Subject: Driverless container carriers for our terminal

We are a publicly owned port terminal. By tender we are buying battery-driven, driverless vehicles that carry containers between the quay cranes and the yard cranes, 80 a year. Cranes do all the loading and unloading. Our own workshop keeps the vehicles running, so wearing parts should be orderable by standard designation.

Each carries one ISO 668 container of 20, 40 or 45 ft up to 40 t, or two of 20 ft, 70 t together. Corner fittings lie 2,259 mm apart across, and 5,853 or 11,985 mm apart along. The container may stand at most 2.1 m above the road. Cranes land up to 130 mm off to the side, and the container then pushes sideways with up to 40 kN.

The vehicle may be 16.5 m long and, running straight, 3.4 m wide; lanes lie 4 m apart. Empty, it may weigh 30 t. It drives at 6 m/s laden, turns within an outer radius of 12 m, can travel at a slant, and stops within 25 mm of its place. It finds its way by transponders in our paving, read from 270 mm up.

We want 30 km from one charge at an average load of 35 t. Our stations give 250 A at 660 V through a plug in the vehicle's side, and a charge may take two hours.

The yard is open to salt air and rain, paved but not flat, and fenced; nobody enters during operation. The vehicle must stop for anything 400 mm high. Under the cranes this sensing is switched off, and there it must stop on touch. Either end must bear a push of 2 kN. A dead vehicle must be released and towed without power.

The builder makes heavy welded vehicles. It has no dies for pressing large panels, and its paint line is too short for members that run the length of the vehicle.

---

**What the loads ask for**

The vehicle weighs 26 t empty and 96 t laden, so each of four wheels carries 24 t, or 235 kN, when the load is even. A 40 t container puts 98 kN on each corner. Two 20 ft containers put half of their 70 t in the middle of the vehicle, which is the worst case for the girders.

**Carrying and catching the container**

1. **A fixed deck.** A lifting platform would let the vehicle set containers down by itself, but cranes do all of that here. It would only add mass and height. Six welded pads, 100 mm high, carry the corners at 1,850 mm.

2. **Two girders under a plate deck.** The girders have 15 mm webs and 260 x 25 mm flanges, all S355. In the middle, the payload bends them with 343.4 kN x 4.26 m - 171.7 kN x 5.853 m = 458 kN m. With a 600 mm strip of deck working with each girder, that is about 57 MPa in the lower flange. A closed box frame would be stiffer, but these open girders twist and help keep four wheels on uneven paving.

3. **Outriggers under the corners.** These are 20 mm plates. Where one is 228 mm deep, 98 kN acts on a lever of 250 mm and gives 141 MPa, without counting the deck.

4. **Sloping guides, and sprung stops.** The guides stand 2,490 mm apart for a 2,438 mm container and lean out by 162 mm at the corners and 122 mm in the middle. With 26 mm of play, they catch an error of at least 148 mm. If one 12 mm rib of a corner's side guide takes all 40 kN at the top, it sees 40,000 x 435 / 113,000 = 154 MPa. The end guides fit a 45 ft container. Fixed guides for shorter ones would stand in its way, so fourteen sprung stops do that job and are pressed down by whatever lands on them.

**Four wheels on an uneven yard**

5. **Axles bolted hard to the frame.** A rocking axle would share the load better. Its pivot would have to carry half the vehicle in the 170 mm between axle housing and girder. I let the tyres and the twisting frame do it.

6. **A welded axle box.** The wheel acts 900 mm outside the pedestal: 235 kN x 0.9 m = 212 kN m, or about 51 MPa in the box. Diaphragms stand under the pedestals' outer walls and behind the steering lugs.

**Turning within 12 m**

7. **Both axles steer.** With front steering alone, the front corner sweeps nearly 19 m. With both axles turned against each other by a mean of 33°, the centre of the turn lies 4.4 / tan 33° = 6.8 m from the vehicle's middle line, and the bumper corner sweeps about 10.8 m. Turned the same way, they give travel at a slant.

8. **Two cylinders an axle.** At 180 bar, a 100 mm bore pushes with 141 kN and the other cylinder pulls with 97 kN. On levers of about 0.24 m at full lock that is some 57 kN m; I count on 55. At 20°/s an axle takes 83 l/min, so the pump gives 170.

9. **Kingpins of 120 mm in bronze bushes.** The wheel stands 370 mm outside them. The couple on bushes 526 mm apart is 235 x 370 / 526 = 165 kN, or 17 MPa. A bronze thrust washer on a hardened shim carries the weight.

**Driving and stopping 96 t**

10. **One motor an axle.** Motors in the hubs would need four motors and four inverters, with power leads on the steered side. One 110 kW motor drives a 4.5:1 differential and 6:1 hub gears. At 2% rolling resistance the vehicle needs 18.8 kN; at 6 m/s the motors give 2 x 110 x 0.95 / 6 = 35 kN. For starts they give 2 x 1,500 x 27 x 0.95 / 0.8 = 96 kN.

11. **Sprung wheel brakes.** Four brakes of 30 kN m give 150 kN, or 1.56 m/s². From 6 m/s, with 0.3 s of delay, the vehicle stops in 1.8 + 11.5 = 13.3 m. The laser scanner's field reaches 18 m.

12. **A bumper with 120 mm of travel.** Where scanning is muted the speed is held to 0.25 m/s. The bumper trips after 15 mm and the vehicle stands 95 mm further on. The bar is pivoted on two sprung rods, so either end gives alone. A push of 2 kN is worst at the bar's tip, 643 mm outside a rod: 1.29 kN m, or about 92 MPa beside the pivot's hole.

**Energy and leads**

13. **Eight packs of 25 kWh between the axles.** Rolling 61 t for 30 km at 2% takes about 100 kWh; the other 100 are for losses, starts, steering, cooling and reserve. The tray bolts under the girders and leaves sideways.

14. **Charging in the side.** The socket's funnel takes up 30 mm, more than the 25 mm error in stopping. Up and down, the same 30 mm must cover what the tyres flatten and wear; that is to be worked out before release. 200 kWh at 165 kW takes 1.2 h, plus the slower end of the charge.

15. **Leads inside the spine.** Rated current is 2 x 180 + 90 + 13 = 463 A, behind 630 A fuses. The main leads along the vehicle lie in trays and on rungs between the girders, with rubber round the openings that have no tray. One coupling under a deck hatch parts all leads to the tray except its earth strap. Brake hoses hang in loops to the knuckles.

**Making eighty a year**

- Frame, guides, cabinets and tray: cut or sawn steel, folded where needed, then welded. No pressing dies are needed.
- Girders and side rails: sprayed with the frame in the hall, being too long for the paint line.
- Axle housings: bored and faced after welding, so that welding distortion is cut away.
- Knuckles and hubs: sand castings, 320 of each a year, machined at their seats. One knuckle serves left and right, turned over.
- Battery covers: folded aluminium, since two people draw them off by hand.
- Bought: tyres, rims, gears, motors, brakes, cylinders, packs, inverters, sensors. Wheel bearings are standard 32036.

**Assembly and service**

1. Weld the frame upside down on its deck; add pads and guides; paint.
2. Build each axle complete, then pin and bolt it under the girders. Fit motors and shafts.
3. Hang the cabinets on rubber mounts and fit their wired plates and doors.
4. Run the loaded battery tray in from the side, lift it 130 mm and bolt it. Fit the covers.
5. Fit bumpers, antennas, scanners and lamps, then the wheels.
6. Lay the leads, bleed the hydraulics, zero the sensors and test the stop circuit.

For a pack change, lock off the disconnect, part the coupling and the earth strap, and take the tray out.

**Check against the brief**

- Payload 70 t, single container 40 t: met in the frame and axle sections worked above, with at most 141 MPa where S355 yields at 345; the tyres' rating is still to be confirmed, and welds and fatigue are to be tested.
- Container height 2.1 m: met, 1.85 m.
- Landing 130 mm off to the side: met, 148 mm at the middle guides. Side push 40 kN: met, 154 MPa in the rib, which yields at 355.
- Length 16.5 m: met, 14.84 m.
- Width 3.4 m running straight: met, 3.04 m over flashers and door handles. At full lock the tyres stand out some 0.33 m on each side.
- Empty mass 30 t: met by design at 26 t; to be weighed.
- 6 m/s laden: met on level ground, 35 kN against 18.8. At rated power the rest climbs 1.7%; the port must name its steepest slope, since the vehicle slows on anything steeper.
- Outer radius 12 m: met, about 10.8 m. Travel at a slant: met.
- Stopping within 25 mm: to be tested.
- Transponders read from 270 mm: missed under load. The antenna hangs at 270 mm on unloaded tyres, and sinks as they flatten under load. It must hang higher by as much as the tyres flatten and wear, and its reading is to be tested empty and laden.
- 30 km on a charge: to be tested. Charge in two hours: to be tested; 1.2 h at full current.
- Stop for 400 mm obstacles: to be tested ahead and behind on level ground, where the scanners see from about 320 mm; missed there when the vehicle pitches, since they can then look over a low obstacle; missed beside the vehicle when it travels at a slant, so traffic control must keep that strip free. A pitch of 0.22° about the vehicle's middle lifts the beam by 80 mm at 20.7 m from there, which is 13.3 m ahead of the bumper. The scanner at each end must be tilted down by an angle to be worked out from the yard's slopes, and the vehicle must slow down where the beam would still pass over 400 mm or meet the road; each side needs a scanner too. Stop on touch: to be tested at the two ends, where 110 of 120 mm are used by calculation; missed there for a 400 mm obstacle when the vehicle pitches, since only the trip wire, 391 mm up, is low enough to meet it, and 0.22° lifts that by 27 mm, so the feeler arms must reach lower, clear of the scanner's beam; missed at the sides: the sides have no bumper. Where scanning is muted, the safety controller must therefore allow only straight travel, and the vehicle has to line up before it reaches the crane.
- Push of 2 kN: met, 92 MPa with the push at the bumper's tip, where S235 yields at 235.
- Release and towing without power: a hand pump, manual brake valves and two tow lugs at each end are provided; release is to be tested. Towing is missed, since the load-holding valves lock the steering where it stands. Each axle's steering valve needs a hand override, so that the hand pump can turn the wheels; towing round bends will be slow, and is to be tested.
- Salt air and rain: paint, gaskets and drains are provided; to be tested.
- Standard wearing parts: met for tyres, wheel bearings and simple shaft seals. Missed for cassette seals, whose sizes are their maker's, for brake discs, which come from the brake's maker, for kingpin bushes and thrust washers, which are made to drawing, and for knuckle and spindle, whose dowel holes are reamed together, so they are replaced as a pair. I ask the port: will its workshop take these by maker's number, or by drawings handed over with the vehicles?

Weak spots that stay open:

- Without a rocking axle, wheel loads vary on bad paving; by how much must be worked out from the frame's twist and the yard's unevenness. The tyre maker must confirm 24 t a wheel, and nearly 26 t when one of two containers weighs 40 t.
- Steering a laden vehicle at a standstill must be tried.
- The scanner would miss a person lying down; the fence is the protection, so the port must tell me whether opening a gate stops the vehicles.
- The stops hold 20 and 40 ft containers less closely than the guides hold a 45 ft one. If the pad sensors don't see the container, the crane lands it again.

The model that follows doesn't have these changes yet. I hold back its release for the scanners, the trip wires, the antenna's height, the charging funnel, both steering changes, the tyre maker's answer and the port's answers on slopes and gates, but not for the port's answer on spare parts.

design.py (build123d, millimetres) builds the pieces and their assembly, and ends with product, the parts list, where each made piece names the folder of its shop programs. Its other words: bodies: what moves as one, the first standing still; joins: how the copies of a body hold; joints: a tree, each at 0 in the pose drawn; stops: copies that meet at the end of a range; loops: pins that close a linkage; couples: gears, screws, belts and cables; rolls: how it runs on the floor; springs: their two ends; cables: drawn only; order: each copy with the way it comes from, and how far; show: about six seconds of the product at work; along: threaded on before the wire is fixed; bends: pressed aside as the other moves; carries: the load of its use; yearly: how many are made in a year; spec: the ratings, loads, sizes and flows of such a product; drives: what moves each axis; tools: tool points with their payload; tolerances: datums, sizes and fits that matter, by piece. Part 1 of 6:

FILE: design.py
"""Battery-electric container AGV: a welded deck frame on two steered drive axles, for 70 t.

x runs across the vehicle, y along it with the front at -y. The rear end is the front end turned half round.
"""
import math
from functools import cache

from build123d import *


# ---- Body
HALF = 1500
NOSE_X, NOSE_Y, NOSE_Z, NOSE_T, NOSE_R = 950, 7300, 1040, 8, 16
CORNER_Y = NOSE_Y - (HALF - NOSE_X)
NOSE_HOLE_X, NOSE_HOLE_Z, NOSE_HOLE_D = 350, (1290, 1705), 18
DECK_Z, DECK_T = 1750, 12
UNDER_Z = DECK_Z - DECK_T
AXLE_Y, AXLE_Z = 4400, 800
SIDE_T, RAIL_Z, APRON_Z, SLOT_Z, SLOT_W, SLOT_Y = 10, 1550, 1305, 1620, 60, 3040
APRON_SLOT_W = 130
ARCH_LOW, ARCH_TOP, ARCH_TIP = 480, 250, 12
SKIRT_Z = 270
SKIRT_HEEL = [(6450, SKIRT_Z), (5950, 560), (5950, 1200), (5710, RAIL_Z)]
DRAIN_Y, DRAIN_W, DRAIN_H = (5080, 5470), 60, 40
POST, POST_WALL, POST_R, POST_FOOT_T = 200, 8, 16, 20
POST_X, POST_Y = HALF - SIDE_T - POST / 2, CORNER_Y - POST / 2

# ---- Frame under the deck
GIRDER_X, WEB_T, FLANGE_W, FLANGE_T, FLANGE_Z = 350, 15, 260, 25, 1190
WEB_Z, WEB_OUT, FLANGE_OUT = FLANGE_Z + FLANGE_T, GIRDER_X + WEB_T / 2, GIRDER_X + FLANGE_W / 2
WEB_HOLE_Y, WEB_HOLE_Z, WEB_HOLE_D, WEB_SLOT, WEB_SLOT_Z = (800, 1400, 3450, 5400, 6350), 1480, 220, (760, 150), 1400
FLANGE_BOLT_X, SNIPE = 85, 25
BULKHEAD_Y, BULKHEAD_T, BULKHEAD_Z = 6718, 12, 1100
NOSE_RIB_X, NOSE_RIB_Z, NOSE_SLOT, NOSE_SLOT_AT = 600, 1300, (280, 90), (-6805, 1520)
LOOM_X, LOOM_D, TRUNK_D, RIB_HOLE, RIB_HOLE_D = 1080, 130, 65, (1330, 1620), 60  # way of the leads through bulkhead and outriggers
GUARD_T, GUARD_LIP = 2, 8  # rubber on each edge that a cable passes
OUTRIGGER_T, OUTRIGGER_Z, FOOT_X, FOOT_W, FOOT_T = 20, 1510, (880, 1440), 120, 30
ARCH_RIB_Z = 1630
RACEWAY_W, RACEWAY_Z, RACEWAY_H, RACEWAY_R, RACEWAY_ARCH = 580, 1320, 230, 15, 100  # opening in the cross members
TRAY_W, TRAY_H, TRAY_T, TRAY_L, DROP_W, DROP_Y = 540, 40, 2, 2000, 400, 4060  # hoses drop to the axle between two trays
RUNG, RUNG_Y, RUNG_Z = (40, 15), (450, 1500), RACEWAY_Z + TRAY_T  # over the battery the cables are tied to rungs
HATCH, HATCH_LAP, HATCH_T, HATCH_R, MID_HATCH_Y, MANHOLE_Y = (520, 680), 40, 6, 60, 1100, -1300
HATCH_SCREWS = [(x * (HATCH[0] + HATCH_LAP) / 2, y * (HATCH[1] - HATCH_LAP) / 2) for x in (-1, 1) for y in (-1, 0, 1)]
GASKET_T, GASKET_FITTED = 3, 2.5
TOW_Y, TOW_Z, TOW_EYE, TOW_R, TOW_L, TOW_T = 6620, 990, 50, 75, 400, 30  # a tow line passes between bumper and end panel
BRACE_Y, BRACE_T, BRACE_Z, BRACE_H, BRACE_FOOT = 6600, 12, 425, 40, (60, 330)

# ---- Container seats: ISO 668 corner fittings, 2259 apart across, 5853 (20 ft) and 11985 (40 and 45 ft) along
FITTING_Y, MID_FITTING_Y = 5993, 140
GUIDE_X, GUIDE_Y = 1245, 6870
PAD_H, PAD_L, PAD_W, MID_PAD_W = 100, 440, 230, 560
PAD_HOLE_X, PAD_HOLE_D = -235, 40
PAD_SENSOR = (-55, 30)  # under the solid rim of a corner fitting; the left and the right one lie to either side of its middle
PLUNGER_X, PLUNGER_D, PLUNGER_L, PLUNGER_RISE = 1130, 60, 98, 42  # sprung stops at the ends of 20 and 40 ft containers
PLUNGER_BORE, PLUNGER_WALL, PLUNGER_POCKET, PLUNGER_THREAD = 61, 20, (32, 66), 21
PLUNGER_PITCH, CORNER_PLUNGERS, MID_PLUNGERS = 90, 2, 3  # in rows: if a container lands on one, the next stands
CORNER_ROW, MID_ROW = [[PLUNGER_PITCH * (k - (count - 1) / 2) for k in range(count)] for count in (CORNER_PLUNGERS, MID_PLUNGERS)]
HOUSING_L = CORNER_ROW[-1] - CORNER_ROW[0] + PLUNGER_BORE + 2 * PLUNGER_WALL
HOUSING_Y = FITTING_Y + (PAD_W + HOUSING_L) / 2
PLUNGER_WIRE, PLUNGER_SPRING_D, PLUNGER_COILS, PLUNGER_FREE, PLUNGER_SPRING_L = 2.5, 28, 12, 132, PLUNGER_RISE + PLUNGER_POCKET[1]
GUIDE_T, GUIDE_R, GUIDE_KNEE, GUIDE_LEAN = 12, 26, 110, 26.5
CORNER_GUIDE_H, MID_GUIDE_H, LIP, END_LIP, LIP_FALL = 435, 355, 110, 80, 24
SIDE_GUIDE_L, END_GUIDE_L, LIP_GAP, END_FLARE, RELIEF = 970, 345, 30, 150, 16
GUIDE_SLOT, GUIDE_SLOT_UP = (130, 36), 95
MID_GUIDE_L, SIDE_RIB_Y, OUTER_RIB_Y, END_RIB_X, END_RIB_FOOT = 1900, (5930, 6720), 920, 1140, 160
FOOT_NOTCHES, FOOT_NOTCH_D = [(PLUNGER_X, side * (MID_FITTING_Y - MID_ROW[-1])) for side in (1, -1)], 30  # the middle stops' screws and their key pass the outriggers' feet
MID_RIB_Y = (-OUTER_RIB_Y, -MID_FITTING_Y, MID_FITTING_Y, OUTER_RIB_Y)  # the inner two stand where 20 ft containers strike
RIB_SLOT, RIB_SLOT_AT = (130, 32), (135, 150)
TAB_AT, TAB_L, TAB_PLAY = 90, 60, 0.4  # a tab sets each rib in the deck

# ---- Bumper and what hangs under the ends
BUMPER_X, BUMPER_Y, BUMPER_WING, BUMPER_Z, BUMPER_H, BUMPER_T, BUMPER_R, BUMPER_RIB = 1020, 7420, 475, 775, 310, 5, 10, 70
BUMPER_TRAVEL, ROD_D, SLEEVE_D, SLEEVE_WALL, SEAT_T, ROD_PIN, ROD_PIN_AT = 120, 50, 60.3, 5, 8, 12, 30
HANGER_X, HANGER_T, HANGER_Y, HANGER_FOOT = 800, 15, 6380, (6620, 6100)
GUIDE_TUBE_D, GUIDE_TUBE_BORE, GUIDE_TUBE_Y, BUSH_D, BUSH_L, BUSH_SUNK = 90, 52, (7000, 6480), 62, 70, 3  # the stops strike the tube, not its bushes
ROD_X, ROD_END = HANGER_X + HANGER_T / 2 + GUIDE_TUBE_D / 2, (80, 20)
BUMPER_IN = BUMPER_Y - BUMPER_T
ROD_GAP, STOP_WASHER_T, RIB_END_Y = 5, 6, 6925  # the ribs end short of the corner posts when one side is pressed right in
WASHER_AT = BUMPER_IN - GUIDE_TUBE_Y[0] - STOP_WASHER_T
ROD_L, SLEEVE_L = BUMPER_IN - GUIDE_TUBE_Y[1] - ROD_GAP, WASHER_AT - BUMPER_TRAVEL - ROD_GAP
PIVOT_AT, PIVOT_D, PIVOT_HEAD, PIVOT_THREAD, PIVOT_PLAY, PIVOT_SLOT, BUMPER_YAW = 35, 13, (20, 3.8), (10, 12), 0.4, 16, 4
PIVOT_L, LOWER_PIVOT_L = 6, 16  # the bar hangs by its top rib; the lower rib floats on a long shoulder, wherever the welder set it
SEAT_W, SEAT_R, SEAT_FLANGE = 120, 10, 60
SEAT_UP, SEAT_DOWN = [(BUMPER_H - BUMPER_T - shoulder) / 2 for shoulder in (PIVOT_L, LOWER_PIVOT_L)]
SPRING_WIRE, SPRING_D, SPRING_COILS, SPRING_FREE, SPRING_L = 5, 74, 24, 500, WASHER_AT - BUMPER_RIB  # both together trip at 245 N, and end at 390 N
FEELER_AT, FEELER_D, FEELER_WALL, FEELER_DROP, FEELER_R, FEELER_BEND, FEELER_TIP = (1440, 6950), 36, 3, 120, 80, 70, 80
FEELER_CAP_T, TRIP_WIRE, ROPE_SWITCH, ROPE_NOSE = 4, 4, (40, 40, 110), 30
ANTENNA, ANTENNA_Y, ANTENNA_Z, ANTENNA_BOLT_Y, ANTENNA_BAR = (2200, 800, 130), 6030, 270, (6040, 5720), (80, 20)
ANTENNA_TOP = ANTENNA_Z + ANTENNA[2]
SCANNER, SCANNER_HOOD, SCANNER_Z = (102, 105, 162), (90, 55), 290
SCANNER_BAR, SCANNER_BAR_WALL, SCANNER_BAR_R, SCANNER_BAR_Y, SCANNER_SCREWS = 50, 5, 10, 6460, [(-64, 0), (64, 0)]
SCANNER_BAR_Z = ANTENNA_TOP + ANTENNA_BAR[1] + SCANNER_BAR / 2

# ---- Lamps, buttons, aerials
LAMP, LAMP_AT, LAMP_SCREWS = (170, 70, 22), (470, 1565), [(-62, 0), (62, 0)]
STOP_BOX, STOP_AT, STOP_SCREWS = (90, 90, 58), (590, 1150), [(-34, 34), (34, -34)]
MARKER, MARKER_AT, MARKER_SCREWS = (170, 36, 18), (6110, 1600), [(-68, 0), (68, 0)]
FLASHER, FLASHER_AT, FLASHER_SCREWS, FLASHER_TAB = (110, 60, 30), (5470, 1505), [(-40, 0), (40, 0)], (130, 150, 8)
LEAD_HOLE = 20
MAST_Y, MAST_D, MAST_WALL, MAST_H, MAST_CAP = 7100, 100, 4, 205, (140, 10)
NODE, NODE_Z, NODE_SCREWS = (320, 260, 100), 1500, (280, 290)
NODE_PLUG_Z, NODE_PLUG_Y, TRUNK_X, NODE_FOOT_X = [NODE_Z + 30 * (k - 3.5) for k in range(8)], 60, 250, 60

# ---- Cabinets
CAB_Y, CAB_W, CAB_BACK, CAB_Z, CAB_TOP = 2525, 1150, 900, 300, 1460
DOOR_W, DOOR_H, DOOR_D, DOOR_T, DOOR_GAP, DOOR_SEAL = 1098, 1140, 20, 2.5, 3, (20, 24)
CAB_FRONT, CAB_MID = HALF - DOOR_D - DOOR_GAP, (CAB_Z + CAB_TOP) / 2
CAB_T, CAB_R, CAB_LIP, CAB_LID_T, CAB_HANG_Y = 3, 4, 60, 5, 445
CAB_BOLT_X, CAB_BOLT_Y, MOUNT_T, CAB_SLEEVE, CAB_WASHER = (960, 1360), 36, 20, (25, 4), (60, 6)
RING_T, RING_FITTED, SLEEVE_PLAY = 15, 13, 2  # the rubber ring of a mount, and the room round its sleeve
CAB_SLEEVE_L, DRAIN_AT, DRAIN_D = MOUNT_T + CAB_LID_T + RING_FITTED, (1190, 515), 20
VENT, VENT_PITCH, VENTS, VENT_Z = (200, 8), 20, 28, (515, 1100)  # air for the oil cooler
EARTH_IN, EARTH_Z, EARTH_BACK, EARTH_RIB, EARTH_TRAY = 100, 1130, (-400, 1300), (780, 1600), (650, 1050)
EARTH_BOSS, LUG_T, LUG_END = (40, 16), 2, (34, 0, 4.25)
HINGE_D, HINGE_L, HINGE_Z, DOOR_SWING, LOCK_Y, LOCK_D = 16, 100, 400, 110, 485, 22
HINGE_AT = (CAB_FRONT + HINGE_D / 2, -DOOR_W / 2 - HINGE_D / 2)
HINGE_PIN_D, STAY_POST_AT, STAY_LUG_AT, STAY_POST, STAY_LUG, STAY_PIN = 9, (1440, 150), (1450, -357), (40, 75), (40, 8), (10, 12)
STAY_Z = CAB_Z + CAB_LID_T + STAY_POST[1]
ENTRY_Z, ENTRY_D, ENTRY_CUT, ENTRY_SCREWS = 1380, 40, (610, 56), (650, 60)
ENTRY_Y = [60 * (k - 4.5) for k in range(10)]
BAR, BAR_BOLT_Y, WALL_BAR_Z, FLOOR_BAR_X = (40, 900, 20), 420, (420, 1200), (1000, 1380)
PANEL, PANEL_Z = (960, 860, 6), sum(WALL_BAR_Z) / 2  # mounting plate
PANEL_X, CAB_FLOOR = CAB_BACK + CAB_T + BAR[2] + PANEL[2], CAB_Z + CAB_LID_T + BAR[2]
INVERTER, INVERTER_AT, INVERTER_SCREWS, INVERTER_HOLE = (560, 560, 230), (-170, 830), (500, 600), 7  # its holes are ISO 273 coarse
AUX, AUX_AT, AUX_SCREWS, PLUG_X, PLUG_H = (320, 420, 200), (280, 900), (240, 530), 1080, 40
TERMINAL_Z, DUCT_Z, SAFETY_Z, DIN_SCREW_Y, DUCT_SLOT = 1130, 1020, 900, 390, 14
COMPUTER, COMPUTER_AT, COMPUTER_SCREWS = (320, 150, 90), (-240, 700), (280, 180)
GYRO, GYRO_AT, GYRO_SCREWS, GYRO_OUT = (40, 40, 30), (0, 700), [(0, -28), (0, 28)], 42
BRACKET, BRACKET_T, BRACKET_SCREWS, BASE_T = (90, 50, 70), 5, [(-25, -34), (25, -34)], 10
GYRO_BOARD, GYRO_BOARD_AT, STOP_BOARD, STOP_BOARD_AT = (100, 70), (130, 700), (130, 90), (320, 700)
BOARD_T, BOARD_EDGE, BOARD_PLUG_H, STANDOFF_H = 1.6, 5, 9, 12
GYRO_BOARD_PLUGS, STOP_BOARD_PLUGS = ((-40, 0), (24, 26)), ((-38, 34), (0, 34), (38, 34))

# ---- Battery
BAT_Y, BAT_Z, COVER_TOP, COVER_T, COVER_R, COVER_LIP, COVER_GRIP = 1885, 300, 1295, 4, 6, 55, 15
BAT_X = HALF - COVER_T
BAT_FLOOR_T, BAT_WALL_T, LANE_X, BAT_BAR = 6, 8, 440, (1040, 140, 30)
BAT_END_Y, BAT_BAR_Y, BAT_BOLT_Y, BAT_DROP = 1845, 1855, 1890, 130  # the tray is lowered on a trolley, and runs out sideways between the cabinets
BAT_FLOOR, BAT_TOP, BAT_IN = BAT_Z + BAT_FLOOR_T, FLANGE_Z - BAT_BAR[2], BAT_END_Y - BAT_WALL_T
SILL, SILL_WALL, SILL_R, COVER_POST, COVER_POST_Y = (80, 160), 5, 10, (20, 60, 810), (-1800, 0, 1800)
COVER_SCREW_Z = (520, 870, 1220)
POST_TOP, POST_CAP_X, COVER_PIN_X, COVER_PIN, COVER_PIN_UP = BAT_FLOOR + SILL[1] + COVER_POST[2], (1448, 1488), 1464, (10, 20), 6
COVER_FORK = (14, 32)  # the cover's lip slides straight in on the caps, and its forks find their pins
LANE_DRAINS = [(375, 925), (-375, 925), (375, -925), (-375, -925), (0, 740), (0, -790)]
BEARER, LANE_BEARER_X, WINDOW, WINDOW_Z = (60, 25), (HATCH[0] + HATCH_LAP) / 2, (720, 400), 860
BEARER_TOP = BAT_FLOOR + BEARER[1]
PACK, PACK_X, PACK_Y, PACK_SCREWS = (740, 800, 760), 930, (-1380, -470, 470, 1380), (820, 640)
PACK_PLUG_Z, PACK_WATER_Z, PACK_DATA_Z, PACK_PORT_Y = 820, 920, 1010, 260
JUNCTION, JUNCTION_SCREW_Y = (520, 1240, 360), 540
CHILLER, CHILLER_Y, CHILLER_SCREW_Y = (520, 860, 420), 1300, 360
SOCKET, SOCKET_AT, SOCKET_SCREWS, SOCKET_LEAD_D, DISCONNECT_DEPTH = (300, 220, 160), (925, 970), (340, 200), 100, 140
STAND_X, STAND_W, STAND_TOP, STAND_T, COVER_WINDOW = 1472, 460, 1130, 6, (290, 240)  # socket and service disconnect stand on the tray
THROAT, FUNNEL, SOCKET_RIM, SOCKET_RIM_Z, FLAP_LAP, FLAP_T = (200, 80), 30, (280, 160), 18, 8, 4  # the funnel takes up the 25 mm within which the vehicle stands
SHELF_Y, SHELF_Z, SHELF_W, SHELF_T = 745, 1120, 260, 8  # under the rear hatch, all leads and hoses between tray and frame part in one coupling
MULTI, MULTI_X, MULTI_ROWS, MULTI_SCREWS, MULTI_UNDER, MULTI_PLUG_H = (400, 170, 45), -40, (690, 800), (440, 130), 25, 15

# ---- Axle housing, about the axle's middle; +y points to the motor
KINGPIN_X, LOCK_ANGLE = 880, 35
BOX_X, BOX_Y, BOX_Z, BOX_TOP_T, BOX_SIDE_T, BOX_END_T = 720, 175, 220, 25, 20, 40
BOX_IN_Y, BOX_IN_Z = BOX_Y - BOX_SIDE_T, BOX_Z - BOX_TOP_T
DIAPHRAGM_X, DIAPHRAGM_T, DIAPHRAGM_HOLE = 200, 20, 120  # one stands behind each end of the steering's anchor lugs
YOKE_T, YOKE_R, YOKE_L, SPOT_FACE = 90, 115, 360, (206, 2)
CHEEK_X, CHEEK_RAMP, WELD_LAND = 790, 65, 15  # the side plates run on as cheeks, and the yoke arms are welded between them
PEDESTAL, PEDESTAL_WALL, PEDESTAL_R, SEAT, SEAT_PITCH, AXLE_PAD_W = 200, 12.5, 25, (FLANGE_W, 520, 38), (160, 430), 240
OUTER_DIAPHRAGM_X = GIRDER_X + (PEDESTAL - DIAPHRAGM_T) / 2  # one more stands under each pedestal's outer wall
SEAT_Z, SEAT_PIN = FLANGE_Z - AXLE_Z - 2 * SEAT[2], (20, 70)
DIFF_CUT, DIFF_CUT_R, DIFF_RING, DIFF_FLANGE, DIFF_NOSE, DIFF_PIN = (360, 290), 40, (480, 410, 28), (470, 400, 25), 380, (16, 50)
DIFF_FACE, DIFF_PITCH, DIFF_LAND = BOX_Y + DIFF_RING[2], (420, 356), 8
DIFF_BOLTS = [(x * DIFF_PITCH[0] / 2, z * 42) for x in (-1, 1) for z in (-3, -1, 1, 3)] + [(x * 56, z * DIFF_PITCH[1] / 2) for x in (-3, -1, 1, 3) for z in (-1, 1)]
DIFF_PINS = [(x * DIFF_PITCH[0] / 2, 0) for x in (-1, 1)]
CORD, CORD_GROOVE = 3.5, (4.8, 2.7)  # O-rings of differential, brakes and planet carriers
BEVEL_RATIO, HUB_RATIO, CROWN_R, SHAFT_D, SHAFT_HEX = 4.5, 6, 140, 60, 46
NEEDLE_D, NEEDLE_W, LIP_SEAL_W, SNAP_RING, SNAP_AT = 72, 25, 8, (43, 47, 2), 58
OIL_PLUG_D, OIL_LEVEL, BREATHER_AT = 22, -25, (350, 160)
SUN_JOURNAL, SUN_NEEDLE_D = 70, 85  # the teeth of the sun pass through this bearing and its seal
NEEDLE_BORE, SUN_NEEDLE_BORE = NEEDLE_D - 0.05, SUN_NEEDLE_D - 0.05  # the bearings are pressed in
VALVE, VALVE_SCREWS = (400, 240, 140), (360, 180)
MOTOR_Y, MOTOR_L, MOTOR_R, MOTOR_H, MOTOR_FOOT_X, MOTOR_FOOT_Y, MOTOR_BEARER_T = 1050, 820, 265, 280, 315, (190, 610), 60
COUPLING_D, COUPLING_T, COUPLING_PCD, COUPLING_BOLTS, CARDAN_Y = 180, 20, 155.5, 8, (405, 910)  # DIN 180 flanges

# ---- Steering
KINGPIN_D, KINGPIN_FIT, KINGPIN_FILLET, KINGPIN_Z, KING_BUSH_D, KING_BUSH_L = 120, 110, 3, (88, 302), 135, 82
KINGPIN_SEAT, KING_BUSH_SEAT = KINGPIN_FIT + 0.05, KING_BUSH_D + 0.1  # both are pressed in; the kingpin is H7/r6, and takes 130 to 170 kN
KINGPIN_JOURNAL = KINGPIN_D - 0.22  # half of this play goes as the bush is pressed in
BUSH_GROOVES, THRUST, THRUST_GROOVES, THRUST_GROOVE = 107, (124, 184, 9.4), 8, (6, 1.5)  # the bush's grease grooves are the corners of a hexagon
THRUST_Z, THRUST_SHIM, THRUST_PIN, THRUST_PINS = BOX_Z + SPOT_FACE[1], (121, 200, 4.5), (8, 20), [(-80, 0), (80, 0)]
SET_SCREW, SET_DOG, SET_SCREW_Z, SET_GROOVE_D, SET_GROOVE_R = (16, 50), (12, 8), 147, 96, 3  # the dog bears in a groove all round the kingpin, however that is turned
SET_GROOVE_AT = (SET_SCREW_Z - SET_DOG[0] / 2 - SET_GROOVE_R, SET_SCREW_Z + SET_DOG[0] / 2 + SET_GROOVE_R)
PULLER_HOLES, PULLER_D, PULLER_THREAD = [(0, -33), (0, 33)], 20, 32  # two bolts of class 10.9 pull with 400 kN
CAP_D, CAP_T, CAP_SPIGOT, CAP_PCD, NIPPLE_AT, MAGNET = 200, 16, 3, 170, (0, 50), (24, 8)
KNUCKLE_FACE, KNUCKLE_T, KNUCKLE_R, KNUCKLE_FILLET, EAR_R, EAR_Z, DRAFT = 110, 68, 160, 10, 100, (86, 208), 1
KNUCKLE_BORE_L = KNUCKLE_T + KNUCKLE_FILLET  # the spindle's seat runs out through the fillets behind it
ARM_EYE, ARM_R, ARM_Z, ARM_T, EYE_BUSH, EYE_SPACER_D = (35, -300), 55, 75, 48, (62, 22), 50
EYE_SEAT = EYE_BUSH[0] - 0.05  # the spherical bearing is pressed in
ARM_EDGE = [(-25, -60), (-25, -150), (6, -221)]  # deep at the root, and hollow where the forks swing
PIN_D, PIN_HEAD, FORK_GAP, FORK_CHEEK, FORK_R, FORK_THROAT = 40, (56, 8), 56, 25, 42, 85
FORK_H, CLIP_T, CLIP_GROOVE, PIN_TIP = FORK_GAP + 2 * FORK_CHEEK, 1.75, 37.5, 8  # DIN 471
PIN_SHANK, CLIP_AT = PIN_D - 0.1, (-FORK_H - 0.3, -FORK_H - 2.3)
ANCHOR_X, ANCHOR_R, ANCHOR_FOOT, RAM_D, RAM_BORE, RAM_ROD, RAM_L, RAM_STROKE, RAM_PORTS = 60, 48, DIAPHRAGM_X + DIAPHRAGM_T / 2, 115, 100, 56, 555, 370, (100, 470)
EYE_X = KINGPIN_X + ARM_EYE[0]
TIE_D, TIE_THREAD, CLEVIS_L, CLEVIS_STUD, TIE_NUT_T = 56, 36, 115, 75, 18
TIE_L = 2 * (EYE_X - CLEVIS_L - TIE_NUT_T)

# ---- Wheel end, measured outward from the kingpin
TYRE_AT, TYRE_R, TYRE_W, LUGS, GROOVE_W = 370, 800, 500, 30, 46
RIM_SEAT, RIM_W, RIM_FLANGE, RIM_LIP, DISC_T = 635, 330, 760, 35, 18  # rim 13.00/2.5-25
WHEEL_BOLTS, WHEEL_PCD, CARRIER_BOLTS, CARRIER_PCD, CARRIER_D, CARRIER_END = 20, 480, 16, 374, 400, 552
SPINDLE_PILOT, SPINDLE_FLANGE, SPINDLE_PLACES, SPINDLE_PCD, SPINDLE_BORE, SPINDLE_FILLETS = (148, 12), (290, 30), 16, 248, 72, (4, 2.5)
SEAL_LAND, HUB_SEAL, SPLINE_MODULE, SPLINE_TEETH, SPLINE_AT, NECK_L, NECK_R = 200, (290, 18), 3, 50, (375, 453), 36, 6  # the hob runs out in the neck
NUT_THREAD, NUT_PITCH, NUT_D, NUT_T, NUT_SLOT = 140, 2, 180, 22, (6, 14)  # KM28
TAPER_BORE, TAPER_D, TAPER_T, TAPER_CUP, TAPER_AT, SPACER_D, SHIM_T = 180, 280, 64, 48, (230, 425), 200, 1  # bearing 32036
HUB_AT, HUB_D, HUB_CORE, HUB_FLANGE_D, HUB_FLANGE_AT, HUB_RECESS = (205, 425), 350, 244, 550, (370, 405), (344, 5)
DRIVE_D, DRIVE_L, DRIVE_SLOTS, DRIVE_SLOT = 330, 55, 6, (30, 12)  # the brake's discs are driven by slots in the hub
BRAKE_D, BRAKE_END, BRAKE_FLANGE_T, BRAKE_PORT, BRAKE_SEAL = 500, 290, 22, 225, (340, 380, 20)
SEAL_RAMP = 30  # degrees; it leads the sleeve of the brake's seal onto its ground land
CARRIER_SEAT, CARRIER_O_RING, BRAKE_O_RING = CARRIER_END - 10, 348, 279
SPINDLE_PIN, CARRIER_PIN = (20, 70), (14, 40)  # solid dowels carry the torque of the brake, spring pins that of the drive
SPINDLE_OUT, GEAR_AT, GEAR_MODULE, SUN_TEETH = KNUCKLE_FACE + SPINDLE_FLANGE[1], (483, 533), 3.5, 17  # the planets have 34 teeth and the ring 85
SUN_R = GEAR_MODULE * SUN_TEETH / 2

# ---- Fasteners: ISO 4017 (across flats, head height), ISO 4762 and ISO 7380 (head), pitch, clearance holes.
# Bolts from M12 up are class 10.9. Every screw goes in with thread locker; it also seals the threads that reach oil.
HEX = {8: (13, 5.3), 10: (16, 6.4), 12: (18, 7.5), 14: (21, 8.8), 16: (24, 10), 20: (30, 12.5), 24: (36, 15)}
CAP_HEAD, BUTTON_HEAD = {3: 5.5, 4: 7, 5: 8.5, 6: 10, 8: 13, 10: 16, 24: 36}, {8: (14, 4.4), 10: (17.5, 5.5)}
PITCH = {3: 0.5, 4: 0.7, 5: 0.8, 6: 1, 8: 1.25, 10: 1.5, 12: 1.75, 14: 2, 16: 2, 18: 1, 20: 2.5, 22: 1.5, 24: 3, 30: 1.5, 36: 2}
CLEAR = {3: 3.4, 4: 4.5, 5: 5.5, 6: 6.6, 8: 9, 10: 11, 12: 13.5, 14: 15, 16: 17.5, 20: 22, 24: 26}

LEAD_IN, DRILL_POINT = 1, 118  # chamfer at the mouth of a seat, and the angle of a drilled floor
EDGE_BREAK, FINGER_HOLE = 0.3, 30  # all cut and sawn edges are dressed by hand with a flap disc before blasting; it is drawn where long ones lie open

UP, DOWN = (Align.CENTER, Align.CENTER, Align.MIN), (Align.CENTER, Align.CENTER, Align.MAX)
CUT = Mode.SUBTRACT


def sin(degrees):
    return math.sin(math.radians(degrees))


def cos(degrees):
    return math.cos(math.radians(degrees))


def tan(degrees):
    return math.tan(math.radians(degrees))


def circle_of(count, d, start=0):
    """Points of a bolt circle."""
    return [(d / 2 * cos(start + 360 * k / count), d / 2 * sin(start + 360 * k / count)) for k in range(count)]


def corners(size, at=(0, 0)):
    """The four corners of a rectangle."""
    return [(at[0] + x * size[0] / 2, at[1] + y * size[1] / 2) for x in (-1, 1) for y in (-1, 1)]


def shifted(points, at):
    return [(at[0] + x, at[1] + y) for x, y in points]


def both_sides(points):
    """An outline from its right half."""
    return points + [(-x, y) for x, y in reversed(points)]


def inside(points, t):
    """The same line, t further toward the side to which it turns."""
    ways = [(Vector(b) - Vector(a)).normalized() for a, b in zip(points, points[1:])]
    hand = math.copysign(1, ways[0].cross(ways[1]).Z)
    normals = [Vector(-way.Y, way.X) * hand for way in ways]
    pairs = zip(normals[:1] + normals, normals + normals[-1:])
    return [tuple(Vector(p) + (a + b) * t / (1 + a.dot(b)))[:2] for p, (a, b) in zip(points, pairs)]


def folded(points, t, r, plane=Plane.XY):
    """Section of a folded plate: points run along its outer face, r is the inside radius."""
    inner = inside(points, t)
    with BuildSketch(plane) as section:
        with BuildLine():
            FilletPolyline(*points, radius=r + t)
            FilletPolyline(*inner, radius=r)
            Line(points[0], inner[0])
            Line(points[-1], inner[-1])
        make_face()
    return section.sketch


def turned(*points):
    """Half section of a round piece, as (radius, z) or (radius, z, fillet), to be revolved about z."""
    with BuildSketch(Plane.XZ) as section:
        Polygon(*[p[:2] for p in points], align=None)
        for r, z, radius in (p for p in points if len(p) > 2):
            fillet(section.vertices().sort_by_distance((r, z))[0], radius)
    return section.sketch


def holes(points, d):
    """Round holes in the open sketch."""
    with Locations(*points):
        Circle(d / 2, mode=CUT)


def tapped(places, d, depth):
    """Blind threads in the open part, each down the -z of its place; the core hole runs three pitches deeper."""
    with Locations(*places):
        Cylinder(d / 2, depth, align=DOWN, mode=CUT)
        Cylinder((d - PITCH[d]) / 2, depth + 3 * PITCH[d], align=DOWN, mode=CUT)


def studs(places, d, height, mode=Mode.ADD):
    """Round bosses, plugs or bores in the open part, each up the z of its place."""
    with Locations(*places):
        Cylinder(d / 2, height, align=UP, mode=mode)


def block(size, at=(0, 0, 0), mode=Mode.ADD):
    """A box in the open part, standing on the given point."""
    with Locations(at):
        Box(*size, align=UP, mode=mode)


def inside_edges(part):
    """Where two faces meet in an inside corner."""
    def hollow(edge):
        a, b = [face.normal_at(edge @ 0.5) for face in part.faces() if edge in face.edges()]
        return a.dot(b) < 0.95 and part.is_inside(edge @ 0.5 + (a - b).normalized() / 2)

    return [edge for edge in part.edges() if sum(edge in face.edges() for face in part.faces()) == 2 and hollow(edge)]


def break_edges(plate, size, free=lambda edge: True):
    """Chamfers the free cut edges on both skins of the open part, a flat or folded plate. Holes too small for a finger are left; at size 0 it stays as cut."""
    def runs_on(face, other):
        return any(edge in other.edges() and face.normal_at(edge @ 0.5).dot(other.normal_at(edge @ 0.5)) > 0.999 for edge in face.edges())

    if size:
        skins = list(plate.faces().sort_by(SortBy.AREA)[-2:])
        for face in skins:
            skins += [other for other in plate.faces() if other not in skins and runs_on(face, other)]
        rims = [edge for face in skins for edge in face.edges()]
        chamfer([edge for edge in rims if rims.count(edge) == 1 and not (edge.is_closed and 2 * edge.radius < FINGER_HOLE) and free(edge)], size)


def facing(at, way, x=None):
    """A place whose z points the given way."""
    return Plane(origin=at, x_dir=x, z_dir=way).location


X, Y, Z = Vector(1, 0, 0), Vector(0, 1, 0), Vector(0, 0, 1)


# ======== Frame: plates of S355, MAG welded upside down on the deck ========
CROSS_Y = (MID_FITTING_Y, CAB_Y - CAB_HANG_Y, CAB_Y + CAB_HANG_Y, FITTING_Y)
DECK_JOINT_Y = CROSS_Y[1]


def nose_line(y, x, wing):
    """Plan of an end: a straight front with a wing at 45 degrees on each side."""
    return [(-x - wing, wing - y), (-x, -y), (x, -y), (x + wing, wing - y)]


def wing_place(side, along, z):
    """A place on the outside of a wing of the end panel, z outward and y up."""
    at = (side * (NOSE_X + along * cos(45)), along * sin(45) - NOSE_Y, z)
    return facing(at, (side, -1, 0), (1, side, 0))


def tab_slots(points, turn=0):
    with Locations(*points):
        Rectangle(TAB_L + TAB_PLAY, GUIDE_T + TAB_PLAY, rotation=turn, mode=CUT)


def hatchway(y, width, d):
    """An opening in the open sketch, with the holes for its hatch."""
    with Locations((0, y)):
        RectangleRounded(width, HATCH[1], HATCH_R, mode=CUT)
    holes(shifted(HATCH_SCREWS, (0, y)), d)


def make_mid_deck(edge=EDGE_BREAK):
    with BuildPart() as deck:
        with BuildSketch():
            Rectangle(2 * HALF, 2 * DECK_JOINT_Y)
            tab_slots([(side * (GUIDE_X + TAB_AT), y) for side in (1, -1) for y in MID_RIB_Y])
            for end in (1, -1):
                hatchway(end * MID_HATCH_Y, HATCH[0], 10)
            holes([(side * PLUNGER_X, y) for side in (1, -1) for y in MID_ROW], CLEAR[16])
        extrude(amount=DECK_T)
        break_edges(deck.part, edge)
    return deck.part


def make_end_deck(edge=EDGE_BREAK):
    with BuildPart() as deck:
        with BuildSketch() as plan:
            Polygon(*both_sides([(NOSE_X, -NOSE_Y), (HALF, -CORNER_Y), (HALF, -DECK_JOINT_Y)]), align=None)
            fillet(plan.vertices().group_by(Axis.Y)[0], NOSE_R + NOSE_T)
            hatchway(-CAB_Y, HATCH[0], 10)
            holes([(0, -MAST_Y)], MAST_D + TAB_PLAY)
            holes([(side * PLUNGER_X, y - HOUSING_Y) for side in (1, -1) for y in CORNER_ROW], CLEAR[16])
            tab_slots([(side * (GUIDE_X + TAB_AT), -y) for side in (1, -1) for y in SIDE_RIB_Y])
            tab_slots([(side * END_RIB_X, -GUIDE_Y - TAB_AT) for side in (1, -1)], 90)
            holes([(side * (GUIDE_X + PAD_SENSOR[0]), side * PAD_SENSOR[1] - FITTING_Y) for side in (1, -1)], LEAD_HOLE)
        extrude(amount=DECK_T)
        break_edges(deck.part, edge)
    return deck.part


def make_hatch(edge=EDGE_BREAK):
    with BuildPart() as hatch:
        with BuildSketch():
            RectangleRounded(HATCH[0] + 2 * HATCH_LAP, HATCH[1] + 2 * HATCH_LAP, HATCH_R)
            holes(HATCH_SCREWS, CLEAR[10])
        extrude(amount=HATCH_T)
        break_edges(hatch.part, edge)
    return hatch.part


def make_hatch_gasket():
    """Drawn at its free thickness; the hatch squeezes it by a sixth."""
    with BuildPart() as gasket:
        with BuildSketch():
            RectangleRounded(HATCH[0] + 2 * HATCH_LAP, HATCH[1] + 2 * HATCH_LAP, HATCH_R)
            hatchway(0, HATCH[0], CLEAR[10])
        extrude(amount=GASKET_T)
    return gasket.part


def make_girder_web():
    with BuildPart() as web:
        with BuildSketch(Plane.YZ):
            Polygon(*both_sides([(BULKHEAD_Y, WEB_Z), (BULKHEAD_Y, UNDER_Z)]), align=None)
            holes([(end * y, WEB_HOLE_Z) for y in WEB_HOLE_Y for end in (1, -1)], WEB_HOLE_D)
            with Locations((CAB_Y, WEB_SLOT_Z), (-CAB_Y, WEB_SLOT_Z)):
                SlotOverall(*WEB_SLOT, mode=CUT)
            with Locations(*[(end * y, RUNG_Z - RUNG[1] / 2) for y in RUNG_Y for end in (1, -1)]):
                Rectangle(RUNG[0] + TAB_PLAY, RUNG[1] + TAB_PLAY, mode=CUT)
        extrude(amount=WEB_T / 2, both=True)
    return web.part


def make_girder_flange(edge=EDGE_BREAK):
    with BuildPart() as flange:
        with BuildSketch():
            Rectangle(FLANGE_W, 2 * BULKHEAD_Y)
            holes(corners((2 * FLANGE_BOLT_X, 2 * BAT_BOLT_Y)), 20)
        extrude(amount=FLANGE_T)
        break_edges(flange.part, edge)
    return flange.part


def make_tow_lug():
    """For towing and lashing; it lies in the plane of the girder's web."""
    eye = (-TOW_Y, TOW_Z)
    with BuildPart() as lug:
        with BuildSketch(Plane.YZ):
            with BuildLine():
                bow = CenterArc(eye, TOW_R, 180, 130)
                Polyline(bow @ 1, (TOW_L - TOW_Y - TOW_R, FLANGE_Z - 20), (TOW_L - TOW_Y - TOW_R, FLANGE_Z), (-TOW_Y - TOW_R, FLANGE_Z), bow @ 0)
            make_face()
            holes([eye], TOW_EYE)
        extrude(amount=TOW_T / 2, both=True)
    return lug.part


def raceway():
    """The opening in a cross member. The tray lies in its lower corners; the upper ones are arched, since curves rack the frame."""
    with BuildSketch() as opening:
        Rectangle(RACEWAY_W, RACEWAY_H)
        fillet(opening.vertices().group_by(Axis.Y)[-1], RACEWAY_ARCH)
        fillet(opening.vertices().group_by(Axis.Y)[0], RACEWAY_R)
    return opening.sketch


def make_cross_member():
    x, opening = GIRDER_X - WEB_T / 2, raceway()
    with BuildPart() as plate:
        with BuildSketch(Plane.XZ) as face:
            Polygon(*both_sides([(x, WEB_Z), (x, UNDER_Z)]), align=None)
            chamfer(face.vertices(), SNIPE)
            with Locations((0, RACEWAY_Z + RACEWAY_H / 2)):
                add(opening, mode=CUT)
        extrude(amount=WEB_T / 2, both=True)
    return plate.part


def rib_root():
    """Where a rib lies in the girder, with room for the girder's fillet welds."""
    return [(WEB_OUT + SNIPE, UNDER_Z), (WEB_OUT, UNDER_Z - SNIPE), (WEB_OUT, WEB_Z + SNIPE), (WEB_OUT + SNIPE, WEB_Z), (FLANGE_OUT, WEB_Z)]


def make_outrigger():
    tip = HALF - SIDE_T
    with BuildPart() as rib:
        with BuildSketch(Plane.XZ):
            Polygon(*rib_root(), (FOOT_X[0], OUTRIGGER_Z), (FOOT_X[1], OUTRIGGER_Z), (tip, RAIL_Z + 10), (tip, UNDER_Z - SNIPE), (tip - SNIPE, UNDER_Z), align=None)
            holes([RIB_HOLE], RIB_HOLE_D)
        extrude(amount=OUTRIGGER_T / 2, both=True)
    return rib.part


def make_outrigger_foot():
    with BuildPart() as foot:
        with BuildSketch():
            with Locations((sum(FOOT_X) / 2, 0)):
                Rectangle(FOOT_X[1] - FOOT_X[0], FOOT_W)
            holes([(x, CAB_BOLT_Y) for x in CAB_BOLT_X], 16)
            holes(FOOT_NOTCHES, FOOT_NOTCH_D)
        extrude(amount=FOOT_T)
    return foot.part


def make_arch_rib():
    tip = HALF - SIDE_T
    with BuildPart() as rib:
        with BuildSketch(Plane.XZ):
            Polygon(*rib_root(), (FLANGE_OUT + 120, ARCH_RIB_Z), (tip, ARCH_RIB_Z), (tip, UNDER_Z - SNIPE), (tip - SNIPE, UNDER_Z), align=None)
        extrude(amount=WEB_T / 2, both=True)
    return rib.part


def make_seat_stiffener():
    with BuildPart() as rib:
        with BuildSketch(Plane.XZ):
            Polygon(*rib_root(), (FLANGE_OUT, UNDER_Z), align=None)
        extrude(amount=OUTRIGGER_T / 2, both=True)
    return rib.part


def make_cable_tray():
    with BuildPart() as tray:
        extrude(folded(both_sides([(TRAY_W / 2, TRAY_H), (TRAY_W / 2, 0)]), TRAY_T, TRAY_T, Plane.XZ), TRAY_L / 2, both=True)
    return tray.part


def make_cable_rung():
    with BuildPart() as rung:
        Box(2 * WEB_OUT + 20, *RUNG, align=DOWN)
    return rung.part


def make_bulkhead(edge=EDGE_BREAK):
    x = POST_X - POST / 2
    with BuildPart() as plate:
        with BuildSketch(Plane.XZ):
            Polygon(*both_sides([(x, BULKHEAD_Z), (x, UNDER_Z)]), align=None)
            holes([(side * LOOM_X, NODE_PLUG_Z[6]) for side in (1, -1)], LOOM_D)
            holes([(side * TRUNK_X, NODE_PLUG_Z[0]) for side in (1, -1)], TRUNK_D)
            holes(corners(NODE_SCREWS, (0, NODE_Z)), 8)
        extrude(amount=BULKHEAD_T)
        break_edges(plate.part, edge)
    return plate.part


def make_nose_rib():
    root, tip = -BULKHEAD_Y - BULKHEAD_T, NOSE_T - NOSE_Y
    with BuildPart() as rib:
        with BuildSketch(Plane.YZ):
            Polygon((root, BULKHEAD_Z), (root, UNDER_Z - SNIPE), (root - SNIPE, UNDER_Z), (tip + SNIPE, UNDER_Z), (tip, UNDER_Z - SNIPE), (tip, NOSE_RIB_Z), align=None)
            with Locations(NOSE_SLOT_AT):
                SlotOverall(*NOSE_SLOT, rotation=90, mode=CUT)
        extrude(amount=BULKHEAD_T / 2, both=True)
    return rib.part


def make_corner_post():
    with BuildPart() as post:
        with BuildSketch():
            RectangleRounded(POST, POST, POST_R)
            RectangleRounded(POST - 2 * POST_WALL, POST - 2 * POST_WALL, POST_R - POST_WALL, mode=CUT)
        extrude(amount=UNDER_Z - SKIRT_Z - POST_FOOT_T)
    return post.part


def make_post_foot(edge=EDGE_BREAK):
    """Jacking point, with a drain."""
    with BuildPart() as foot:
        with BuildSketch():
            RectangleRounded(POST, POST + 20, 6)
            holes([(0, 0)], LEAD_HOLE)
        extrude(amount=POST_FOOT_T)
        break_edges(foot.part, edge)
    return foot.part


def make_post_brace(edge=EDGE_BREAK):
    """Ties the foot of a corner post to the hanger."""
    near, far, top = HANGER_X + HANGER_T / 2, POST_X - POST / 2, BRACE_Z + BRACE_H
    with BuildPart() as brace:
        with BuildSketch(Plane.XZ):
            Polygon((near, top), (near, BRACE_Z), (near + BRACE_FOOT[0], BRACE_Z), (far - BRACE_FOOT[0], BRACE_FOOT[1]), (far, BRACE_FOOT[1]), (far, top), align=None)
        extrude(amount=BRACE_T / 2, both=True)
        break_edges(brace.part, edge)
    return brace.part


def make_side_rail(edge=EDGE_BREAK):
    """It bends with the frame, so the slots beside the apron end in half circles."""
    half = [(BAT_Y, APRON_Z), (BAT_Y, RAIL_Z), (AXLE_Y - ARCH_LOW, RAIL_Z), (AXLE_Y - ARCH_TOP, UNDER_Z - ARCH_TIP), (AXLE_Y - ARCH_TOP, UNDER_Z)]
    with BuildPart() as rail:
        with BuildSketch(Plane.YZ):
            Polygon(*both_sides(half), align=None)
            with Locations(*[(end * (BAT_Y + APRON_SLOT_W / 2), RAIL_Z) for end in (1, -1)]):
                SlotOverall(2 * (SLOT_Z - RAIL_Z), APRON_SLOT_W, rotation=90, mode=CUT)
            with Locations((SLOT_Y, RAIL_Z), (-SLOT_Y, RAIL_Z)):
                RectangleRounded(SLOT_W, 2 * (SLOT_Z - RAIL_Z), 10, mode=CUT)
        extrude(amount=SIDE_T / 2, both=True)
        break_edges(rail.part, edge)
    return rail.part


def make_corner_skirt(edge=EDGE_BREAK):
    outline = [(CORNER_Y, UNDER_Z), (CORNER_Y, SKIRT_Z), *SKIRT_HEEL, (AXLE_Y + ARCH_LOW, RAIL_Z), (AXLE_Y + ARCH_TOP, UNDER_Z - ARCH_TIP), (AXLE_Y + ARCH_TOP, UNDER_Z)]
    marker = (-MARKER_AT[0], MARKER_AT[1])
    with BuildPart() as skirt:
        with BuildSketch(Plane.YZ):
            Polygon(*[(-y, z) for y, z in outline], align=None)
            with Locations(*[(-y, UNDER_Z) for y in DRAIN_Y]):
                RectangleRounded(DRAIN_W, 2 * DRAIN_H, 10, mode=CUT)
            holes([marker], LEAD_HOLE)
            holes(shifted(MARKER_SCREWS, marker), 5)
        extrude(amount=SIDE_T / 2, both=True)
        break_edges(skirt.part, edge)
    return skirt.part


def make_end_panel(edge=EDGE_BREAK):
    wing = HALF - NOSE_X - NOSE_T * sin(45)
    with BuildPart() as panel:
        extrude(folded(nose_line(NOSE_Y, NOSE_X, wing), NOSE_T, NOSE_R, Plane.XY.offset(NOSE_Z)), UNDER_Z - NOSE_Z, dir=Z)
        studs([facing((side * NOSE_HOLE_X, -NOSE_Y, z), Y) for side in (1, -1) for z in NOSE_HOLE_Z], NOSE_HOLE_D, NOSE_T, CUT)
        for side in (1, -1):
            lamp, stop = wing_place(side, *LAMP_AT), wing_place(side, *STOP_AT)
            studs([lamp * Pos(0, 0, -NOSE_T)], LEAD_HOLE, NOSE_T, CUT)
            studs([lamp * Pos(*p, -NOSE_T) for p in LAMP_SCREWS] + [stop * Pos(*p, -NOSE_T) for p in STOP_SCREWS], 5, NOSE_T, CUT)
        break_edges(panel.part, edge)
    return panel.part


def make_flasher_tab():
    with BuildPart() as tab:
        with BuildSketch():
            with Locations((0, (FLASHER_TAB[1] - FLASHER[1]) / 2 - 5)):
                RectangleRounded(*FLASHER_TAB[:2], 10)
            holes([(0, 0)], LEAD_HOLE)
            holes(FLASHER_SCREWS, 5)
        extrude(amount=-FLASHER_TAB[2])
    return tab.part


def make_hanger():
    """Carries the bumper's guide tube and the antenna; the bumper switch is screwed through it."""
    foot, knee = ANTENNA_TOP + ANTENNA_BAR[1], BUMPER_Z - GUIDE_TUBE_D
    edge = [(BULKHEAD_Y - SNIPE, UNDER_Z), (BULKHEAD_Y, UNDER_Z - SNIPE), (BULKHEAD_Y, knee), (HANGER_FOOT[0], foot), (HANGER_FOOT[1], foot), (HANGER_FOOT[1], foot + 20), (HANGER_Y, knee), (HANGER_Y, UNDER_Z)]
    with BuildPart() as plate:
        with BuildSketch(Plane.YZ):
            Polygon(*[(-y, z) for y, z in edge], align=None)
            holes([(ROD_END[1] / 2 - GUIDE_TUBE_Y[1], BUMPER_Z)], 18)
        extrude(amount=HANGER_T / 2, both=True)
    return plate.part


def make_antenna_bar():
    ends = (-HANGER_FOOT[0] - 20, 40 - ANTENNA_BOLT_Y[1])
    with BuildPart() as bar:
        with BuildSketch():
            with Locations((0, sum(ends) / 2)):
                Rectangle(ANTENNA_BAR[0], ends[1] - ends[0])
            holes([(0, -y) for y in ANTENNA_BOLT_Y], CLEAR[12])
        extrude(amount=ANTENNA_BAR[1])
    return bar.part


def make_scanner_bar():
    with BuildPart() as bar:
        with BuildSketch(Plane.YZ):
            RectangleRounded(SCANNER_BAR, SCANNER_BAR, SCANNER_BAR_R)
            RectangleRounded(SCANNER_BAR - 2 * SCANNER_BAR_WALL, SCANNER_BAR - 2 * SCANNER_BAR_WALL, SCANNER_BAR_R - SCANNER_BAR_WALL, mode=CUT)
        extrude(amount=HANGER_X - HANGER_T / 2, both=True)
        studs([facing((x, -SCANNER_BAR / 2, z), Y) for x, z in SCANNER_SCREWS], 6, SCANNER_BAR_WALL, CUT)
    return bar.part


MOTOR_SEAT = (140, 10)  # milled in one plane after welding


def make_motor_bearer(stock=0):
    h, (width, rise) = FLANGE_Z - AXLE_Z - MOTOR_H, MOTOR_SEAT
    near, far = MOTOR_FOOT_X - width / 2, MOTOR_FOOT_X + width / 2
    with BuildPart() as bearer:
        with BuildSketch(Plane.XZ):
            Polygon(*both_sides([(near - 60, 45), (near, rise), (near, -stock), (far, -stock), (far, rise), (FLANGE_OUT - 20, h - 25), (FLANGE_OUT - 20, h)]), align=None)
        extrude(amount=MOTOR_BEARER_T / 2, both=True)
        tapped([facing((side * MOTOR_FOOT_X, 0, 0), -Z) for side in (1, -1)], 20, 40)
    return bearer.part


def make_mast():
    with BuildPart() as mast:
        with BuildSketch():
            Circle(MAST_D / 2)
            Circle(MAST_D / 2 - MAST_WALL, mode=CUT)
        extrude(amount=DECK_T + MAST_H)
    return mast.part


def make_mast_cap():
    with BuildPart() as cap:
        with BuildSketch():
            Circle(MAST_CAP[0] / 2)
            holes([(0, 0)], 18)
        extrude(amount=MAST_CAP[1])
    return cap.part

# ======== Landing pads and container guides; x = 0 is the face that guides, z = 0 the deck ========
def pad_section():
    with BuildSketch(Plane.XZ) as section:
        Polygon((0, 0), (0, PAD_H), (PAD_H - PAD_L, PAD_H), (-PAD_L, 0), align=None)
    return section.sketch


def make_corner_pad():
    with BuildPart() as pad:
        extrude(pad_section(), PAD_W / 2, both=True)
        tapped([Pos(*PAD_SENSOR, PAD_H)], 30, 65)
        studs([PAD_SENSOR], 30 - PITCH[30], PAD_H, CUT)
        studs([facing((PAD_HOLE_X, -PAD_W / 2, PAD_H / 2), Y)], PAD_HOLE_D, PAD_W, CUT)
    return pad.part


def make_mid_pad():
    with BuildPart() as pad:
        extrude(pad_section(), MID_PAD_W / 2, both=True)
        studs([(PLUNGER_X - GUIDE_X, y) for y in MID_ROW], PLUNGER_BORE, PAD_H, CUT)
    return pad.part


def make_plunger():
    """Stands up beside a corner fitting and holds the container lengthwise; a longer container presses it down."""
    r, (pocket, depth) = PLUNGER_D / 2, PLUNGER_POCKET
    with BuildPart() as plunger:
        revolve(turned((pocket / 2, 0), (r - 1, 0), (r, 1), (r, PLUNGER_L - 3), (r - 3, PLUNGER_L), (0, PLUNGER_L), (0, depth), (pocket / 2, depth)), Axis.Z)
        tapped([facing((0, 0, depth), -Z)], 12, PLUNGER_THREAD)
    return plunger.part


def make_plunger_housing():
    """Square bar, flush with the corner pad that it carries on."""
    with BuildPart() as housing:
        Box(PAD_H, HOUSING_L, PAD_H, align=UP)
        studs([(0, y) for y in CORNER_ROW], PLUNGER_BORE, PAD_H, CUT)
    return housing.part


def make_plunger_spring():
    return flat_ring(PLUNGER_SPRING_D, PLUNGER_SPRING_L, PLUNGER_SPRING_D - 2 * PLUNGER_WIRE)


def guide_line(height, lip):
    """Upright foot, sloping face, and a lip folded outward."""
    crest = (height - GUIDE_KNEE) * tan(GUIDE_LEAN)
    return [(0, 0), (0, GUIDE_KNEE), (crest, height), (crest + lip * cos(LIP_FALL), height - lip * sin(LIP_FALL))]


def corner_plate(length, lip, rib, mirrored, edge, flare=0, slot=0):
    """One wall of a corner funnel. It runs along y from the corner, where its slope is mitred and its lip sweeps out to the first rib."""
    slope = Plane(origin=(0, 0, GUIDE_KNEE), x_dir=Y, z_dir=(cos(GUIDE_LEAN), 0, -sin(GUIDE_LEAN)))
    run = (CORNER_GUIDE_H - GUIDE_KNEE) / cos(GUIDE_LEAN)
    low, notch, top = RELIEF, run - GUIDE_R - GUIDE_T - RELIEF, run - GUIDE_T
    line, flat, swept = guide_line(CORNER_GUIDE_H, lip), lip - GUIDE_R - GUIDE_T, rib - GUIDE_T
    on_lip = Plane(origin=(line[-1][0], 0, line[-1][1]), x_dir=Y, z_dir=(sin(LIP_FALL), 0, cos(LIP_FALL)))
    with BuildPart() as plate:
        extrude(folded(line, GUIDE_T, GUIDE_R, Plane.XZ), length, dir=Y)
        with BuildSketch(on_lip):
            with BuildLine():
                sweep_line = TangentArc((swept, 0), (LIP_GAP, flat), tangent=(-1, 0))
                Polyline(sweep_line @ 1, (0, flat), (0, -RELIEF), (swept, -RELIEF), sweep_line @ 0)
            make_face()
        extrude(amount=GUIDE_T + 1, both=True, mode=CUT)
        with BuildSketch(slope):
            with Locations((0, notch)):
                Rectangle(LIP_GAP, run, align=Align.MIN)
        extrude(amount=2 * LIP, both=True, mode=CUT)
        with BuildSketch(slope):
            Polygon((0, low), (-low * sin(GUIDE_LEAN), low), (-top * sin(GUIDE_LEAN), top), (LIP_GAP - RELIEF, top), (LIP_GAP - RELIEF, notch), (0, notch), align=None)
        extrude(amount=GUIDE_T)
        if flare:
            with BuildSketch(Plane.YZ):
                Polygon((length, 0), (length + flare, 0), (length + flare, GUIDE_T), (length, GUIDE_KNEE - RELIEF), align=None)
            extrude(amount=GUIDE_T)
        if slot:
            with BuildSketch(slope):
                with Locations((slot, GUIDE_SLOT_UP)):
                    SlotOverall(*GUIDE_SLOT, rotation=90)
            extrude(amount=GUIDE_T, mode=CUT)
        break_edges(plate.part, edge, lambda cut: all(end.Y > RELIEF for end in cut.vertices()) or cut.center().Y < -RELIEF)  # the foot and the upright corner lie in welds
        if mirrored:
            mirror(about=Plane.XZ, mode=Mode.REPLACE)
    return plate.part


def make_side_guide_left(edge=EDGE_BREAK):
    return corner_plate(SIDE_GUIDE_L, LIP, GUIDE_Y - SIDE_RIB_Y[1], False, edge, slot=GUIDE_Y - FITTING_Y)


def make_side_guide_right(edge=EDGE_BREAK):
    return corner_plate(SIDE_GUIDE_L, LIP, GUIDE_Y - SIDE_RIB_Y[1], True, edge, slot=GUIDE_Y - FITTING_Y)


def make_end_guide_left(edge=EDGE_BREAK):
    return corner_plate(END_GUIDE_L, END_LIP, GUIDE_X - END_RIB_X, True, edge, flare=END_FLARE)


def make_end_guide_right(edge=EDGE_BREAK):
    return corner_plate(END_GUIDE_L, END_LIP, GUIDE_X - END_RIB_X, False, edge, flare=END_FLARE)


def make_mid_guide(edge=EDGE_BREAK):
    with BuildPart() as plate:
        extrude(folded(guide_line(MID_GUIDE_H, LIP), GUIDE_T, GUIDE_R, Plane.XZ), MID_GUIDE_L / 2, both=True)
        break_edges(plate.part, edge)
    return plate.part
